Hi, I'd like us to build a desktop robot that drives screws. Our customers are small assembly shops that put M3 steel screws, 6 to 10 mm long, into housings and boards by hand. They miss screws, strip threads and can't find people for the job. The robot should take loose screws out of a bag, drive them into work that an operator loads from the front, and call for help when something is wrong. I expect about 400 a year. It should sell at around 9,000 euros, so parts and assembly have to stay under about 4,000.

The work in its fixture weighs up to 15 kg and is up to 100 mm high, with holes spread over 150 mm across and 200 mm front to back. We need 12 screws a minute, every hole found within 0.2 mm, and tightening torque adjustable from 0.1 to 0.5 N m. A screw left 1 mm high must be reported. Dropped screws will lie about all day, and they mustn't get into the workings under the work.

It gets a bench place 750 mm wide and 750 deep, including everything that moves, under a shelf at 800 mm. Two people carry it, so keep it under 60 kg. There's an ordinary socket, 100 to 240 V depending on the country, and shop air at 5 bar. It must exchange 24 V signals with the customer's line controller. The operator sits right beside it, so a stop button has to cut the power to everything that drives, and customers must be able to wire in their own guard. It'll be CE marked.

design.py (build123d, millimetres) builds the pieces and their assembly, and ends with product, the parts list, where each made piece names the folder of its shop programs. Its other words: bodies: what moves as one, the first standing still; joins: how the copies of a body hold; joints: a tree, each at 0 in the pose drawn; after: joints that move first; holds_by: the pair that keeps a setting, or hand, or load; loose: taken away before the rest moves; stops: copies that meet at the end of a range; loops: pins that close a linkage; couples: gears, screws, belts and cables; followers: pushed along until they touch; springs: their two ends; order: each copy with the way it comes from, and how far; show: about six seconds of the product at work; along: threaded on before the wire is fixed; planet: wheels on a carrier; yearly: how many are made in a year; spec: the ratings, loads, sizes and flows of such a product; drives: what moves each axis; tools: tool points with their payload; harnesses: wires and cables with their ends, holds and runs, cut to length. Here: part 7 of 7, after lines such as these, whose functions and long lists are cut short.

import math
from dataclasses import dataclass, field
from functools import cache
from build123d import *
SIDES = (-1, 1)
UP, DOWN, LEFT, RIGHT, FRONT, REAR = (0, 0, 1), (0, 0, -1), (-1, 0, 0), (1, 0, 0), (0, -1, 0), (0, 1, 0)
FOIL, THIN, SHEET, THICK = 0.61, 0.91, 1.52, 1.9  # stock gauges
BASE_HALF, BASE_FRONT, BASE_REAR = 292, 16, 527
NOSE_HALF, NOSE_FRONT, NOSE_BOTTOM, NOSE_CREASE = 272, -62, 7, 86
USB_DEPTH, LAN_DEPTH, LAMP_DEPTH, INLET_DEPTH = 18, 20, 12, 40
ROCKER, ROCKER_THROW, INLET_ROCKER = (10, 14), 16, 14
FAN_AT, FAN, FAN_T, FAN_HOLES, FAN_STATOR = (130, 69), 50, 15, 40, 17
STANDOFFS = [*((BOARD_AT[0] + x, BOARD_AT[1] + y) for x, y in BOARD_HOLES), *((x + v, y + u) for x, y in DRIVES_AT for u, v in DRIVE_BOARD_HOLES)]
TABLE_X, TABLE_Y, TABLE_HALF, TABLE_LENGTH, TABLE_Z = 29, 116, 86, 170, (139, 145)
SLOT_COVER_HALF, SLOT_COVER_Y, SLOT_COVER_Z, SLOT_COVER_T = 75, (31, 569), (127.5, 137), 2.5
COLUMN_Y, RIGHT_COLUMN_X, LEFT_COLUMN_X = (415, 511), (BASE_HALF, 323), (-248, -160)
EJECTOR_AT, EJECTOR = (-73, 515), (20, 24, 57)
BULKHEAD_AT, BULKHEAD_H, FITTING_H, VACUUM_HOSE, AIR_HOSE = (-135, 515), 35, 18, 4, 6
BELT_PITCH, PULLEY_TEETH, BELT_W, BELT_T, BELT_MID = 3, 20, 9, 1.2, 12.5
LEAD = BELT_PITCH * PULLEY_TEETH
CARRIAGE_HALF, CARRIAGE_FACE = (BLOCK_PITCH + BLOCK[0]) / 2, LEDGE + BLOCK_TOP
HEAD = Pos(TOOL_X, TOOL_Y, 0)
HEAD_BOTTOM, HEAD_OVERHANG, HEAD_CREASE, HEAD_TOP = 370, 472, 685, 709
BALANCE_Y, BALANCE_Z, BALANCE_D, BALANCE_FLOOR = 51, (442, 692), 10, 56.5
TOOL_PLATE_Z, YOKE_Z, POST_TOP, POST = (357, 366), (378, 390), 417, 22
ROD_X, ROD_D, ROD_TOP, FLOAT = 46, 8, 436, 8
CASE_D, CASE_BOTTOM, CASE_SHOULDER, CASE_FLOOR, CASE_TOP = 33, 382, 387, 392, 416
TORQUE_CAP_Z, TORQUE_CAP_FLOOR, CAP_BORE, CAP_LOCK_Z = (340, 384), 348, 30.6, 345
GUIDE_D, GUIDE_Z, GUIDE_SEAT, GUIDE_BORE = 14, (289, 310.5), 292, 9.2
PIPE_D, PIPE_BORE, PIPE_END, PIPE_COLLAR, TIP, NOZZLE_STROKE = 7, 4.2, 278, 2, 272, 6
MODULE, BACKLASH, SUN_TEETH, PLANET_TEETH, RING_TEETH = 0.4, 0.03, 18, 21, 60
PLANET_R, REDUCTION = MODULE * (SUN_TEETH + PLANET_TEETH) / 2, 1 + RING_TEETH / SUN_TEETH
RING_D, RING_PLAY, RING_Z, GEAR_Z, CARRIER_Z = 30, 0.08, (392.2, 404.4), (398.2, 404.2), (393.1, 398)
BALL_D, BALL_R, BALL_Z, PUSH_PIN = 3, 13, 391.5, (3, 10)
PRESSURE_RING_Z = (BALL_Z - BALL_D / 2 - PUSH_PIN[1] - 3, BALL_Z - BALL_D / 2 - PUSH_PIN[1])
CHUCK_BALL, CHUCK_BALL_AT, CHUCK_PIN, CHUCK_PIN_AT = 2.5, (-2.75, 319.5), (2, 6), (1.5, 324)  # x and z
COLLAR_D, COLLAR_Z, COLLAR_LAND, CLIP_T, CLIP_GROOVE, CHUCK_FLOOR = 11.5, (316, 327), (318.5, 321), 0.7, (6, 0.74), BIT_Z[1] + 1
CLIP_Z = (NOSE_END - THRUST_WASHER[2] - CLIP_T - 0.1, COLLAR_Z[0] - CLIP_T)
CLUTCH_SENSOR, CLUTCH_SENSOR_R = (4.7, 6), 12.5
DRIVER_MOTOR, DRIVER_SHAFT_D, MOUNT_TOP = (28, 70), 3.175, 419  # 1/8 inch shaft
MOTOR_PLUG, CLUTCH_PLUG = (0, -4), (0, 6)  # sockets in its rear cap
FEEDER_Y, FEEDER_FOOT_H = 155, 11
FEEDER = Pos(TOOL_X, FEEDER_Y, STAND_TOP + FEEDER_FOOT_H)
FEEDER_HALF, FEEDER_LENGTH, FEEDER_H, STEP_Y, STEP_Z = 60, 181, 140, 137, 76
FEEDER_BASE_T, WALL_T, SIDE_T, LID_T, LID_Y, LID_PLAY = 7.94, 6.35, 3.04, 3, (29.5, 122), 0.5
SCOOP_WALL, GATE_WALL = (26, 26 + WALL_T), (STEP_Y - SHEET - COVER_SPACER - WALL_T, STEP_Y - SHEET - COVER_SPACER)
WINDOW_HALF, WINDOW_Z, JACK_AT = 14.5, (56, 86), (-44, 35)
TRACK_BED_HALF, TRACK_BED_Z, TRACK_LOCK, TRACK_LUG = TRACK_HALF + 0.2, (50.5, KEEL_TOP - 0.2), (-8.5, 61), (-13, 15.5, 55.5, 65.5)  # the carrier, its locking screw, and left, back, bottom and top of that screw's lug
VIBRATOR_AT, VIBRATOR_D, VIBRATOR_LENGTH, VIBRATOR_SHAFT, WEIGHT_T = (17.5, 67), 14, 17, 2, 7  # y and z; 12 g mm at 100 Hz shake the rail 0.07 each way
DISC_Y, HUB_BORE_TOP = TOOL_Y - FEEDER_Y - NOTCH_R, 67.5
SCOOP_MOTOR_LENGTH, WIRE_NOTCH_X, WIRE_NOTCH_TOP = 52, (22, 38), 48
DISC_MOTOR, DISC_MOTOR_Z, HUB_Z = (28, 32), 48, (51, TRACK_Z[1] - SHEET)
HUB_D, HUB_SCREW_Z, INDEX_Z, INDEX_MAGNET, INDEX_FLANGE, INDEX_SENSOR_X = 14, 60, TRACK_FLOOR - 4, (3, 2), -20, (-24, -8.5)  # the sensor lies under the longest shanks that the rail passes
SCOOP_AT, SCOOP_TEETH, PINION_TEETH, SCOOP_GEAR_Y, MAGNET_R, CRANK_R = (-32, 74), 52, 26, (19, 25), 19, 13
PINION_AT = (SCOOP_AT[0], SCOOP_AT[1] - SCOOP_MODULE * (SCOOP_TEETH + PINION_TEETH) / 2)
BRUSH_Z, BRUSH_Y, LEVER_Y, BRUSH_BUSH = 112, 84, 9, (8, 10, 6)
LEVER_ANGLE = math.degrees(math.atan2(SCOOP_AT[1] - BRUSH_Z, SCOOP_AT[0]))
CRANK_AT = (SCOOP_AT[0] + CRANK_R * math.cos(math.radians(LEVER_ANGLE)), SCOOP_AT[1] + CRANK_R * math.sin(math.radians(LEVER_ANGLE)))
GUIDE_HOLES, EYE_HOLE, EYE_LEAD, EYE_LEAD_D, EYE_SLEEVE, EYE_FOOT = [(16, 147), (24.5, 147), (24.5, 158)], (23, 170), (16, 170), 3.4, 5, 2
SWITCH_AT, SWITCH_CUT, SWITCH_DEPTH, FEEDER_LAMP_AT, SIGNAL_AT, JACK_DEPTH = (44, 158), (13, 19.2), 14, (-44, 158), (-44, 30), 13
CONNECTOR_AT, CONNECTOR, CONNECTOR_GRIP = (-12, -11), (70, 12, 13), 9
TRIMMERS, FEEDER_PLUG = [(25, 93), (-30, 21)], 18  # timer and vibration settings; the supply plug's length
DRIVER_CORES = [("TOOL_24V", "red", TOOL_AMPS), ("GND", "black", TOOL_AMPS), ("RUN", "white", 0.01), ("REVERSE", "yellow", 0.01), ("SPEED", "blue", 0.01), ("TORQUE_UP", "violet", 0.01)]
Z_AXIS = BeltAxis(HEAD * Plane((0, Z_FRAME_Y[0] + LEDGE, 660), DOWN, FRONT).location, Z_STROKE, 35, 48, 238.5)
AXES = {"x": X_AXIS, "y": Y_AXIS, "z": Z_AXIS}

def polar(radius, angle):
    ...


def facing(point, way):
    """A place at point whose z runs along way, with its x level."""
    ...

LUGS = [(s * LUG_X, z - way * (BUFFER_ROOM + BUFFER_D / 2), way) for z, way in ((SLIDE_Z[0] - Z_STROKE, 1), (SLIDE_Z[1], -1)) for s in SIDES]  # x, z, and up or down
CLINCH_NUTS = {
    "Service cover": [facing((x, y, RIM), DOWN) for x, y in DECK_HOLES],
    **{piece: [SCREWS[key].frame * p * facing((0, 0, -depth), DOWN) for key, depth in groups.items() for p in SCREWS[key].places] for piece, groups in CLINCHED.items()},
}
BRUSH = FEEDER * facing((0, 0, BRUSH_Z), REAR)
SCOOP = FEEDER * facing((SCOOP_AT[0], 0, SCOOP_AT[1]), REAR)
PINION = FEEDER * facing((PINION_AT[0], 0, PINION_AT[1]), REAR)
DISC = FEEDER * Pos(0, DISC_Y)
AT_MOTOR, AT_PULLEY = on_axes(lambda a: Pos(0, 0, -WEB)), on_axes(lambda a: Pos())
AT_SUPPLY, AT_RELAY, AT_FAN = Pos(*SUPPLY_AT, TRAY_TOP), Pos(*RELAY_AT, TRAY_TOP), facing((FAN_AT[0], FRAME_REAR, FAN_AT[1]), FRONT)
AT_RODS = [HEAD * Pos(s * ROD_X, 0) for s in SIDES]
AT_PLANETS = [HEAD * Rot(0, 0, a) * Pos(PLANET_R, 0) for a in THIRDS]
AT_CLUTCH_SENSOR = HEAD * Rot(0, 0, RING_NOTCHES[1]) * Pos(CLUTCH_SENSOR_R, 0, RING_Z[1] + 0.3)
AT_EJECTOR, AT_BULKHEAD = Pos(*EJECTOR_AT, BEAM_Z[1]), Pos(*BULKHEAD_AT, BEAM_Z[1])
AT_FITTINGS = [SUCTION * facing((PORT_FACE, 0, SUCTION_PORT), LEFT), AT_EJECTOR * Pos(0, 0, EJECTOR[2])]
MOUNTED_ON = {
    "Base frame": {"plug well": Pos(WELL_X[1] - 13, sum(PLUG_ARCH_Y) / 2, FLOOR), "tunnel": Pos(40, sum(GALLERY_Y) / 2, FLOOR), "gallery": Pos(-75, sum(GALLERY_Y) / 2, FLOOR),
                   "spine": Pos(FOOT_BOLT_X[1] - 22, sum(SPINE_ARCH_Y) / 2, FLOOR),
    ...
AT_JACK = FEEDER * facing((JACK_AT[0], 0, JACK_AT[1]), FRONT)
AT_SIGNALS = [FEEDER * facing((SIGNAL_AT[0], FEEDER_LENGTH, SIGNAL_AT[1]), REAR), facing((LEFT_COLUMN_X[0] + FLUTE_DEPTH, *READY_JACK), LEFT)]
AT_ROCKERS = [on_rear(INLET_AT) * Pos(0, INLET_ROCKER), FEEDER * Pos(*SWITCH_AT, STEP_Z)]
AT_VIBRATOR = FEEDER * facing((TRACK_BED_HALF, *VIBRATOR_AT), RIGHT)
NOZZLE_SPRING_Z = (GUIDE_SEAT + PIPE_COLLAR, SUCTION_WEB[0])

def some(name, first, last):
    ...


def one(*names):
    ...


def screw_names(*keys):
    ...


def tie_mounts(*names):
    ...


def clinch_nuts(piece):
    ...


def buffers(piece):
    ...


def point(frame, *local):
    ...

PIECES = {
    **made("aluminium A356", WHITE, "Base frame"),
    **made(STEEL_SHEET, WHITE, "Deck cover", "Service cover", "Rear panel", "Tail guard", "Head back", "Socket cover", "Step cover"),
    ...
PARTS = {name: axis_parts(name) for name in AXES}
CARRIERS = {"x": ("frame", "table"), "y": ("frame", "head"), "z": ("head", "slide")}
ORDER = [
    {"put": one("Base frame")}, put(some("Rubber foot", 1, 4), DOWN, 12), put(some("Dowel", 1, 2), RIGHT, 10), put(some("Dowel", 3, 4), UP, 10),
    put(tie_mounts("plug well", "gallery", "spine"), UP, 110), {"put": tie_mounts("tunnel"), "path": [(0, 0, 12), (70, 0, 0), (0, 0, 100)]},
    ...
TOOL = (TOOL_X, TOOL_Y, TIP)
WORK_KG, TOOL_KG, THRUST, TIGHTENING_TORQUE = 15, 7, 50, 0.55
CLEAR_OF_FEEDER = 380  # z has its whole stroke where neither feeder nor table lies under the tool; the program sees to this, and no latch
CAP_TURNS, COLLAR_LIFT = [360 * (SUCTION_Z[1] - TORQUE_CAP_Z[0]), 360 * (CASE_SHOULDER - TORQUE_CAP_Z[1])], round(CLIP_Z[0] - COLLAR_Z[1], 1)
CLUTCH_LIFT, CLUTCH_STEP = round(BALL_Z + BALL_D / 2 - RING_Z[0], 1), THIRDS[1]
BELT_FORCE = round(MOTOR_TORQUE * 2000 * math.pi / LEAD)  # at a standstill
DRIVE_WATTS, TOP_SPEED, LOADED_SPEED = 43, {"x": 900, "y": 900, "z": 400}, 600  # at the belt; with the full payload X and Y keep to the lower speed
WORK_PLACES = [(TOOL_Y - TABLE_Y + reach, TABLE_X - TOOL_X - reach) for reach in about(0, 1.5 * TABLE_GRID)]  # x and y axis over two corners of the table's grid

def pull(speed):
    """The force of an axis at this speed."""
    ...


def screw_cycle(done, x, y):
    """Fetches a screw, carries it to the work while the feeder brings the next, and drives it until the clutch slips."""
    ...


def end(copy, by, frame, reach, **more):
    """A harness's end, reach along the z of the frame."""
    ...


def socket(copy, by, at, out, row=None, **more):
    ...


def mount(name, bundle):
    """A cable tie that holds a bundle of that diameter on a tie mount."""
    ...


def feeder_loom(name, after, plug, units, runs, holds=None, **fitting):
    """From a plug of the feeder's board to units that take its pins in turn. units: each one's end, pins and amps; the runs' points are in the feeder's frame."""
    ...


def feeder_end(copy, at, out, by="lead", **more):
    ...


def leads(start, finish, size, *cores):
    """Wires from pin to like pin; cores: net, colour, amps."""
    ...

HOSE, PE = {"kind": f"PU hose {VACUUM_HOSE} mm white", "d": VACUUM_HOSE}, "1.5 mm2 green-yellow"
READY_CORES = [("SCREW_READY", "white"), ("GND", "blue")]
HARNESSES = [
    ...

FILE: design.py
    {"name": "Clutch lead", "after": "Clutch sensor-1",
     "ends": {"clutch": end("Clutch sensor-1", "lead", AT_CLUTCH_SENSOR, CLUTCH_SENSOR[1]),
              "motor": socket("Driver motor-1", "JST ZH 3", point(HEAD, *CLUTCH_PLUG, MOUNT_TOP + DRIVER_MOTOR[1]), UP, RIGHT)},
     "runs": [{"via": ["clutch", 115, point(AT_CLUTCH_SENSOR, 3.2, 0, 16), point(AT_CLUTCH_SENSOR, 3.2, 0, 84), point(HEAD, 6, 6, 503), "motor"], "cover": "shrink"}],
     "wires": leads("clutch", "motor", "AWG30 PTFE", *((*DRIVER_CORES[k][:2], 0.01) for k in (0, 1, -1)))},
    {"name": "Ejector hose",
     "ends": {"ejector": end("Vacuum fitting-2", "fitting", AT_FITTINGS[1], FITTING_H), "beam": end("Bulkhead fitting-1", "fitting", AT_BULKHEAD, BULKHEAD_H)},
     "runs": [["ejector", 125, (-98, EJECTOR_AT[1], 568), (-124, EJECTOR_AT[1], 552), "beam"]],
     "cables": [{**HOSE, "from": "ejector", "to": "beam"}]},
    {"name": "Ready cord",
     "ends": {name: end(f"Signal jack-{k}", "jack", place, 2) for k, (name, place) in enumerate(zip(("feeder", "column"), AT_SIGNALS), 1)},
     "runs": [["feeder", 135, (-255, 395, 180), (-292, 425, 170), "column"]],
     "cables": [{"kind": "2x0.14 cable", "d": 3, "from": "feeder", "to": "column", "cores": [[net, str(k), str(k), colour, 0.01] for k, (net, colour) in enumerate(READY_CORES, 1)]}]},
    {"name": "Feeder lead",
     "ends": {"feeder": end("Feeder jack-1", "barrel", AT_JACK, FEEDER_PLUG, drawn="Feeder plug-1"),
              "stand": end("Feeder connector-1", "mould", FEEDER * facing((JACK_AT[0] + 3, CONNECTOR_AT[1], CONNECTOR[2] / 2 - FEEDER_FOOT_H), FRONT), CONNECTOR[1] / 2)},
     "runs": [["feeder", 70, (-236, 115, 175), "stand"]],
     "cables": [{"kind": "2x0.25 cable", "d": 3.5, "from": "feeder", "to": "stand", "cores": [["+15V", "1", "1", "red", 1], ["GND", "2", "2", "black", 1]]}]},
    feeder_loom("Scoop motor", "@scoop", "scoop", {"motor": (feeder_end("Scoop motor-1", (PINION_AT[0], SCOOP_WALL[1] + SCOOP_MOTOR_LENGTH, PINION_AT[1]), REAR), 2, 0.2)},
                [["motor", 55, (-15, 100, 36), "board"]]),
    feeder_loom("Vibrator lead", "Vibrator-1", "vibrator", {"motor": (feeder_end("Vibrator-1", (TRACK_BED_HALF + 12, VIBRATOR_AT[0], VIBRATOR_AT[1] - VIBRATOR_D / 2), DOWN), 2, 0.1)},
                [["motor", 80, (20, 18, 46), (32, 29, 41), (43, 48, 41), "board"]]),
    feeder_loom("Escapement", "@escapement", "disc",
                {"motor": (feeder_end("Disc motor-1", (9, DISC_Y - DISC_MOTOR[0] / 2, DISC_MOTOR_Z - DISC_MOTOR[1] + 5), FRONT), 4, 0.6),
                 "index": (feeder_end("Index sensor-1", (INDEX_SENSOR_X[0], DISC_Y, INDEX_Z), LEFT), 3, 0.01)},
                [["motor", 68, (22, 134, 26), (28, 118, 38), "board"], ["index", 140, (-34, 150, 56), (-18, 137, 42), (18, 136, 40), (27, 118, 42), "board"]]),
    feeder_loom("Feeder front", "@socket cover", "front",
                {"jack": (feeder_end("Feeder jack-1", (JACK_AT[0], JACK_DEPTH - 2, JACK_AT[1] - 3.2), DOWN), 2, 1),
                 **{name: (feeder_end(f"Trimmer-{k}", (x, 6, z), REAR), 3, 0.01) for k, (name, (x, z)) in enumerate(zip(("timer", "vibration"), TRIMMERS), 1)}},
                [["jack", 64, (-38, 12, 13), (-20, 17, 13), "tie"], ["vibration", 37, (-22, 13, 18), "tie"], ["tie", 72, (22, 19, 27), (28, 36, 38), "board"],
                 ["timer", 105, (35, 16, 84), (38, 13, 56), (29, 32, 44), "board"]], {"tie": mount("scoop wall", 3.5)}),
    feeder_loom("Feeder step", "@step cover", "step",
                {"switch": (feeder_end("Feeder switch-1", (*SWITCH_AT, STEP_Z - SWITCH_DEPTH), DOWN, "solder", row=REAR, pitch=7), 2, 1),
                 "lamp": (feeder_end("Lamp-2", (*FEEDER_LAMP_AT, STEP_Z - LAMP_DEPTH), DOWN), 2, 0.02),
                 "sender": (feeder_end("Pickup sensor-1", (-EYE_LEAD[0], EYE_LEAD[1], STEP_Z + SHEET - EYE_SLEEVE), DOWN, "solder", row=REAR, pitch=1, after="Pickup sensor-1"), 2, 0.02),
                 "receiver": (feeder_end("Pickup sensor-2", (*EYE_LEAD, STEP_Z + SHEET - EYE_SLEEVE), DOWN, "solder", row=REAR, pitch=1, after="Pickup sensor-1"), 3, 0.01),
                 "signal": (feeder_end("Signal jack-1", (SIGNAL_AT[0], FEEDER_LENGTH - JACK_DEPTH, SIGNAL_AT[1]), FRONT, "solder", row=RIGHT, pitch=3), 2, 0.02)},
                [["lamp", 62, (-40, 168, 52), (-22, 176, 56), "tie"], ["sender", 27, "tie"], ["tie", 66, (28, 170, 54), "fork"], ["receiver", 59, (21, 166, 58), "fork"],
                 ["switch", 38, "fork"], ["signal", 80, (-42, 156, 38), (-36, 170, 50), (-22, 176, 56), "tie"], ["fork", 66, (34, 110, 42), "board"]],
                {"tie": mount("step cover", 3), "fork": {"at": point(FEEDER, 33, 136, 42), "along": FRONT}}, fitted_in_place=True),
]

# Supplies: mains 100 to 240 V, 3 A, through inlet, switch and fuse to the 24 V, 14 A supply, of which all loads at once take 10.2 A; the feeder's 15 V, 2.4 A adapter stands apart.
# Inlet, supply, rear panel and frame each have an earth stud of their own on the tray, and toothed washers bond deck and service cover to the frame.
# 24 V feeds the controller and, through a 10 A fuse, the safety relay's two contacts and a fuse each, the three drive boards (2.4 A each at speed; they start softly) and the driver's motor (1.5 A).
# The Z brake (0.25 A) hangs on the Z drive's fuse, so its spring sets it whenever that drive loses power.
# The relay drops when a stop button of switchbox or pendant, or the guard on the interlock socket, opens either stop loop, or the loops touch; only the switchbox's reset button lets it in again.
# The user's inputs and outputs lie behind optocouplers and run on the user's own 24 V, which comes in through their socket.
# X motor and home sensor: leads within the base. Y motor, home sensor, solenoid valve and vacuum switch: through the gallery and the left column.
# Z motor, brake, home sensor, float sensor and driver: on through the energy chain in the beam's trough; the cables of driver and float sensor leave by the head's gland.
# Feeder: connector, plug, jack, board, switch; from the board to scoop motor, vibrator, disc motor, index and pickup sensors, trimmers, lamp,
# and the jack whose contact tells the controller, by a cord to the left column, that a screw is ready.
# Vacuum: mouthpiece, pipe, suction body, hose, filter on the head's back, chain in the trough, bulkhead fitting, ejector; the solenoid valve switches the ejector's shop air.
product = {
    "name": "Desktop screw-tightening robot",
    "yearly": 400,
    "pieces": PIECES,
    "bodies": {
        # Feeder stand, idler blocks, gate plate, hold-down plate and disc are set once in their slots and clamped by their screws
        "frame": one("Base frame"),
        "table": [*one("Saddle", "Table"), *screw_names("table"), *PARTS["x"]["travels"]],
        "head": [*one("Carriage", "Z frame", "Head cover", "Head back", "Cable bracket", "Cable gland", "Gland nut", "Vacuum filter", "Filter case", "Filter nut"), "Chain end-2",
                 *some("Long spring post", 1, 2), *some("Balance spring", 1, 2), *some("Buffer lug", 1, len(LUGS)), *buffers("Buffer lug"),
                 *tie_mounts("head", "z frame"), *clinch_nuts("Head back"), *clinch_nuts("Cable bracket"), *screw_names("head", "head back", "head cover", "cable bracket", "chain top", "lugs"),
                 *PARTS["y"]["travels"], *PARTS["z"]["stays"]],
        "slide": [*one("Z slide", "Tool plate", "Float target"), *screw_names("tool plate", "rods", "target"), *PARTS["z"]["travels"],
                  *(c for n in ("Short spring post", "Float rod", "Stop collar", "Spring cap", "Float spring", "Lock nut") for c in some(n, 1, 2))],
        **{f"{name} {wheel}": PARTS[name][wheel] for name in AXES for wheel in ("pulley", "idler")},
        "driver": [*one("Yoke", "Gear case", "Driver housing", "Driver top", "Driver hatch", "Tie saddle", "Driver socket", "Driver plug", "Plug ring", "Cable guard", "Motor mount", "Thrust race", "Race pin",
                        "Driver motor", "Clutch spring", "Clutch sensor", "Float sensor", "Flanged bush", "Plain bush", "Suction body", "Nozzle guide", "Nozzle spring", "Vacuum fitting"),
                   *some("Ball bush", 1, 2), *some("Mount pin", 1, 2), *screw_names("float sensor", "ears", "driver motor", "motor mount", "driver top", "hatch", "suction lock")],
        "ring": one("Ring gear"),
        "clutch balls": ["Pressure ring-1", *some("Push pin", 1, 3), *some("Clutch ball", 1, 3)],
        "torque cap": [*one("Torque cap"), *screw_names("cap lock")],
        # With the collar pushed up, the ball moves aside and the bit pulls out
        "spindle": [*one("Spindle", "Thrust washer", "Bit", "Chuck pin", "Chuck ball", "Chuck spring"), *some("Spindle clip", 1, 2), *some("Planet pin", 1, 3)],
        "collar": one("Chuck collar"),
        "sun": one("Driver motor shaft", "Sun gear"),
        **{f"planet {k}": [f"Planet gear-{k}"] for k in (1, 2, 3)},
        "nozzle": one("Vacuum pipe", "Mouthpiece"),
        "scoop": [*one("Scoop wheel", "Crank pin"), *some("Magnet", 1, 3)],
        "scoop pinion": one("Scoop motor shaft", "Scoop pinion"),
        "brush": [*one("Brush shaft", "Brush lever", "Lever washer", "Brush"), *screw_names("brush", "lever")],
        "disc": [*one("Disc motor shaft", "Disc hub", "Disc pin", "Index magnet", "Escapement disc"), *screw_names("hub", "disc")],
        "vibrator": one("Vibrator weight"),
        "lid": one("Hopper lid"),
        "fan": one("Fan rotor"),
        "mains switch": one("Mains rocker"),
        "feeder switch": one("Feeder rocker"),
    },

    # Thread locker holds the screws that turn or shake: in pulleys, belt clamps, driver, hub, disc, brush, lever, leaves, chute and vibrator
    "joins": [
        ["Name plate-1", "Front panel-1", "glue"], *([c, "Trough cover-1", "snap"] for c in some("Grommet", 1, 2)),
        # Nuts, standoffs and studs hold by clinching, with the sheet pressed into their undercuts
        *([c, f"{piece}-1", "press"] for piece in CLINCH_NUTS for c in clinch_nuts(piece)), ["Earth stud-5", "Rear panel-1", "press"],
        *([c, "Control tray-1", "press"] for c in some("Earth stud", 1, 4) + some("Standoff", 1, len(STANDOFFS))),
        *([c, "Base frame-1", "press"] for c in some("Dowel", 1, 4)), ["Dowel-5", "Left column-1", "press"], ["Dowel-6", "Right column-1", "press"],
        *([c, f"{piece}-1", "glue"] for piece, names in MOUNTED_ON.items() for c in tie_mounts(*names)), *([c, "Control tray-1", "glue"] for c in some("Board rest", 1, 3)),
        *([c, "Front panel-1", "snap"] for c in one("Lamp", "USB socket", "LAN socket")),
        ["Mains inlet-1", "Rear panel-1", "snap"], ["Lamp-2", "Step cover-1", "snap"], ["Feeder switch-1", "Step cover-1", "snap"],
        *([f"Idler pin-{k}", f"Idler block-{k}", "press"] for k in (1, 2, 3)), ["Idler pin-4", "Scoop wall-1", "press"],
        *([f"Bearing outer ring-{k}", f"Idler pulley-{(k + 1) // 2}", "press"] for k in range(1, 7)),
        *([c, "Yoke-1", "glue"] for c in some("Ball bush", 1, 2)),
        *([c, "Gear case-1", "press"] for c in one("Flanged bush", "Plain bush")),
        *([c, "Spindle-1", "press"] for c in ["Chuck pin-1", *some("Planet pin", 1, 3)]),
        ["Clutch sensor-1", "Motor mount-1", "glue"], ["Index magnet-1", "Disc hub-1", "glue"], ["Brush bush-1", "Scoop wall-1", "press"], ["Brush bush-2", "Gate wall-1", "press"],
        *([c, "Scoop wheel-1", "press"] for c in ["Crank pin-1", *some("Magnet", 1, 3)]),
        ["Race pin-1", "Motor mount-1", "press"], ["Disc pin-1", "Disc hub-1", "press"], ["Sun gear-1", "Driver motor shaft-1", "press"], ["Scoop pinion-1", "Scoop motor shaft-1", "press"],
        ["Feeder plug-1", "Feeder jack-1", "press"], ["USB dust cap-1", "USB socket-1", "press"],  # both pull out by hand, and are held by their sockets' springs
    ],
    "joints": [
        *(joint for name, axis in AXES.items() for joint in (
            {"name": f"{name} axis", "type": "slide", "on": CARRIERS[name][0], "moves": CARRIERS[name][1], "at": point(axis.frame, axis.home, 0, CARRIAGE_FACE), "axis": axis.way(RIGHT),
             "range": [-axis.spare, axis.stroke - axis.spare], **({"after": {"y axis": CLEAR_OF_FEEDER}} if name == "z" else {})},
            {"name": f"{name} pulley", "type": "hinge", "on": CARRIERS[name][0], "moves": f"{name} pulley", "at": point(axis.frame, 0, 0, BELT_MID), "axis": axis.way(UP)},
            {"name": f"{name} idler", "type": "hinge", "on": CARRIERS[name][0], "moves": f"{name} idler", "at": point(axis.frame, axis.span, 0, BELT_MID), "axis": axis.way(UP)})),
        {"name": "float", "type": "slide", "on": "slide", "moves": "driver", "at": point(HEAD, 0, 0, YOKE_Z[1]), "axis": UP, "range": [0, FLOAT]},
        {"name": "clutch", "type": "hinge", "on": "driver", "moves": "ring", "at": point(HEAD, 0, 0, RING_Z[1]), "axis": UP, "holds_by": ["Clutch ball-1", "Ring gear-1"]},
        {"name": "clutch lift", "type": "slide", "on": "driver", "moves": "clutch balls", "at": point(HEAD, 0, 0, BALL_Z), "axis": DOWN, "range": [0, CLUTCH_LIFT]},
        # Spindle and sun are reckoned from the ring gear, as in any planetary train: when the bit stalls, the ring turns back by what the spindle advances.
        {"name": "spindle", "type": "hinge", "on": "ring", "moves": "spindle", "at": point(HEAD, 0, 0, CASE_FLOOR), "axis": DOWN},
        {"name": "torque setting", "type": "screw", "on": "driver", "moves": "torque cap", "at": point(HEAD, 0, 0, CAP_LOCK_Z), "axis": UP, "pitch": 1, "range": CAP_TURNS,
         "holds_by": [*screw_names("cap lock"), "Gear case-1"]},
        {"name": "chuck", "type": "slide", "on": "spindle", "moves": "collar", "at": point(HEAD, 0, 0, CHUCK_BALL_AT[1]), "axis": UP, "range": [0, COLLAR_LIFT]},
        {"name": "sun", "type": "hinge", "on": "ring", "moves": "sun", "at": point(HEAD, 0, 0, CASE_TOP), "axis": DOWN},
        *({"name": f"planet {k}", "type": "hinge", "on": "spindle", "moves": f"planet {k}", "at": point(p, 0, 0, GEAR_Z[0]), "axis": DOWN} for k, p in enumerate(AT_PLANETS, 1)),
        {"name": "nozzle", "type": "slide", "on": "driver", "moves": "nozzle", "at": point(HEAD, 0, 0, GUIDE_SEAT), "axis": UP, "range": [0, NOZZLE_STROKE]},
        {"name": "scoop", "type": "hinge", "on": "frame", "moves": "scoop", "at": point(SCOOP, 0, 0, SCOOP_GEAR_Y[0]), "axis": REAR},
        {"name": "scoop pinion", "type": "hinge", "on": "frame", "moves": "scoop pinion", "at": point(PINION, 0, 0, SCOOP_GEAR_Y[0]), "axis": REAR},
        {"name": "brush", "type": "hinge", "on": "frame", "moves": "brush", "at": point(BRUSH, 0, 0, BRUSH_Y), "axis": REAR},
        {"name": "disc", "type": "hinge", "on": "frame", "moves": "disc", "at": point(DISC, 0, 0, DISC_MOTOR_Z), "axis": UP},
        {"name": "vibrator", "type": "hinge", "on": "frame", "moves": "vibrator", "at": point(AT_VIBRATOR, 0, 0, VIBRATOR_LENGTH), "axis": RIGHT},
        {"name": "fan", "type": "hinge", "on": "frame", "moves": "fan", "at": point(AT_FAN, 0, 0, FAN_T / 2), "axis": FRONT},
        *({"name": name, "type": "hinge", "on": "frame", "moves": name, "at": point(place, 0, 0, 0), "axis": tuple(place.x_axis.direction), "range": [-ROCKER_THROW, 0], "holds_by": one(*unit)}
          for name, place, unit in zip(("mains switch", "feeder switch"), AT_ROCKERS, (("Mains inlet", "Mains rocker"), ("Feeder switch", "Feeder rocker")))),
        {"name": "lid", "type": "slide", "on": "frame", "moves": "lid", "at": point(FEEDER, 0, sum(LID_Y) / 2, FEEDER_H), "axis": UP, "range": [0, 30], "loose": True},
    ],
    "stops": [
        *({"joint": "torque setting", "at": at, "between": ["Torque cap-1", copy]} for at, copy in zip(CAP_TURNS, one("Suction body", "Gear case"))),
        {"joint": "chuck", "at": 0, "between": ["Chuck collar-1", "Spindle clip-2"]}, {"joint": "chuck", "at": COLLAR_LIFT, "between": ["Chuck collar-1", "Spindle clip-1"]},
        {"joint": "float", "at": 0, "between": ["Yoke-1", "Stop collar-1"]}, {"joint": "float", "at": FLOAT, "between": ["Yoke-1", "Spring cap-1"]},
        {"joint": "nozzle", "at": 0, "between": ["Vacuum pipe-1", "Nozzle guide-1"]}, {"joint": "nozzle", "at": NOZZLE_STROKE, "between": ["Mouthpiece-1", "Nozzle guide-1"]},
    ],
    "loops": [{"between": ["brush", "scoop"], "type": "slot", "at": point(FEEDER, CRANK_AT[0], LEVER_Y + 1, CRANK_AT[1]), "axis": REAR,
               "along": (polar(1, LEVER_ANGLE)[0], 0, polar(1, LEVER_ANGLE)[1])}],
    "couples": [
        *(couple for name, p in PARTS.items() for couple in (
            {"follows": f"{name} pulley", "drive": f"{name} axis", "ratio": -360 / LEAD, "between": [f"Drive pulley-{p['k']}", f"Belt clamp-{p['k']}"], "belt": p["belt"]},
            {"follows": f"{name} idler", "drive": f"{name} pulley", "between": [f"Idler pulley-{p['k']}", f"Drive pulley-{p['k']}"], "belt": p["belt"]})),
        {"follows": "sun", "drive": "spindle", "ratio": REDUCTION, "between": ["Sun gear-1", "Planet gear-1"], "planet": True},
        *({"follows": f"planet {k}", "drive": "spindle", "ratio": -RING_TEETH / PLANET_TEETH, "between": [f"Planet gear-{k}", "Ring gear-1"], "planet": True} for k in (1, 2, 3)),
        {"follows": "scoop pinion", "drive": "scoop", "ratio": -SCOOP_TEETH / PINION_TEETH, "between": ["Scoop pinion-1", "Scoop wheel-1"]},
    ],
    "followers": [{"joint": "clutch lift", "between": ["Clutch ball-1", "Ring gear-1"], "toward": -1}],
    "springs": [
        *({"copy": f"Balance spring-{k}", "from": ["head", point(HEAD, s * Z_AXIS.gauge, BALANCE_Y, BALANCE_Z[1])], "to": ["slide", point(HEAD, s * Z_AXIS.gauge, BALANCE_Y, BALANCE_Z[0])]} for k, s in enumerate(SIDES, 1)),
        *({"copy": f"Float spring-{k}", "from": ["slide", point(p, 0, 0, ROD_TOP)], "to": ["driver", point(p, 0, 0, POST_TOP)]} for k, p in enumerate(AT_RODS, 1)),
        {"copy": "Clutch spring-1", "from": ["clutch balls", point(HEAD, 0, 0, PRESSURE_RING_Z[0])], "to": ["torque cap", point(HEAD, 0, 0, TORQUE_CAP_FLOOR)]},
        {"copy": "Chuck spring-1", "from": ["spindle", point(HEAD, 0, 0, CLIP_Z[0])], "to": ["collar", point(HEAD, 0, 0, COLLAR_LAND[1])]},
        {"copy": "Nozzle spring-1", "from": ["driver", point(HEAD, 0, 0, NOZZLE_SPRING_Z[1])], "to": ["nozzle", point(HEAD, 0, 0, NOZZLE_SPRING_Z[0])]},
    ],
    "drives": [
        # The steppers are rated by what they pull at top speed; their peak is the holding torque.
        *({"joint": f"{name} axis", "by": PARTS[name]["motor"], "rated": pull(speed), "peak": BELT_FORCE, "speed": speed, "brake": name == "z"} for name, speed in TOP_SPEED.items()),
        {"joint": "spindle", "by": one("Driver motor", "Driver motor shaft"), "rated": 0.3, "peak": 0.9, "speed": 3900, "brake": False},
        {"joint": "scoop", "by": one("Scoop motor", "Scoop motor shaft"), "rated": 0.3, "peak": 0.6, "speed": 180, "brake": False},
        {"joint": "disc", "by": one("Disc motor", "Disc motor shaft"), "rated": 0.05, "peak": 0.05, "speed": 300, "brake": False},
        {"joint": "vibrator", "by": one("Vibrator", "Vibrator weight"), "rated": 0.001, "peak": 0.003, "speed": 36000, "brake": False},
        {"joint": "fan", "by": one("Fan", "Fan rotor"), "rated": 0.002, "peak": 0.004, "speed": 30000, "brake": False},
    ],
    "tools": [{"on": "Table-1", "at": (TABLE_X, TABLE_Y, TABLE_Z[1]), "payload_kg": WORK_KG}, {"on": "Tool plate-1", "at": TOOL, "payload_kg": TOOL_KG}],
    "harnesses": HARNESSES,
    "order": ORDER,
    "show": [step for done, place in enumerate(WORK_PLACES) for step in screw_cycle(done, *place)],
    "spec": {
        "size": [RIGHT_COLUMN_X[1] + BASE_HALF, SLOT_COVER_Y[1] - NOSE_FRONT, HEAD_TOP], "grams": 50000, "volts": 230, "watts": 200,
        "mates": [["Axis motor-1", "NEMA 23 motor", point(AT_MOTOR[0], 0, 0, 0), UP],
                  *([copy, "NEMA 23 mount", point(place, 0, 0, 0), axis.way(DOWN)] for copy, place, axis in zip(one("Motor plate", "Beam", "Z frame"), AT_MOTOR, AXES.values())),
                  ["Long rail-1", "mini rail 15"], ["Guide block-1", "mini block 15"], ["Ball bush-1", "linear bush LM8"], ["Float rod-1", "rod LM8"],
                  ["Yoke-1", "bush seat LM8", point(AT_RODS[0], 0, 0, YOKE_Z[0]), DOWN], ["Air fitting-1", "push-in 6"], ["Vacuum fitting-2", "push-in 4"]],
        "work": [{"drive": f"{name} axis", "by": "motor", "out": f"{name} axis", "travel": axis.stroke, "newtons": newtons, "rated": pull(min(TOP_SPEED[name], LOADED_SPEED))}
                 for (name, axis), newtons in zip(AXES.items(), (60, 45, THRUST))],
        "loads": [{"on": "Table-1", "newtons": round(WORK_KG * 9.81) + THRUST, "way": DOWN, "at": (TABLE_X, TABLE_Y, TABLE_Z[1])},
                  {"on": "Tool plate-1", "newtons": round(TOOL_KG * 9.81), "way": DOWN, "at": point(HEAD, 0, 25, TOOL_PLATE_Z[1])},
                  {"joint": "spindle", "newton_metres": TIGHTENING_TORQUE}],
        # From the suction body's fitting the vacuum runs on through hose and filter to the ejector
        "flows": [{"of": "air", "bar": -0.6, "in": point(HEAD, 2.2, 0, TIP + 1), "out": point(AT_FITTINGS[0], 0, 0, FITTING_H - 2), "bore": 2}],
    },
}
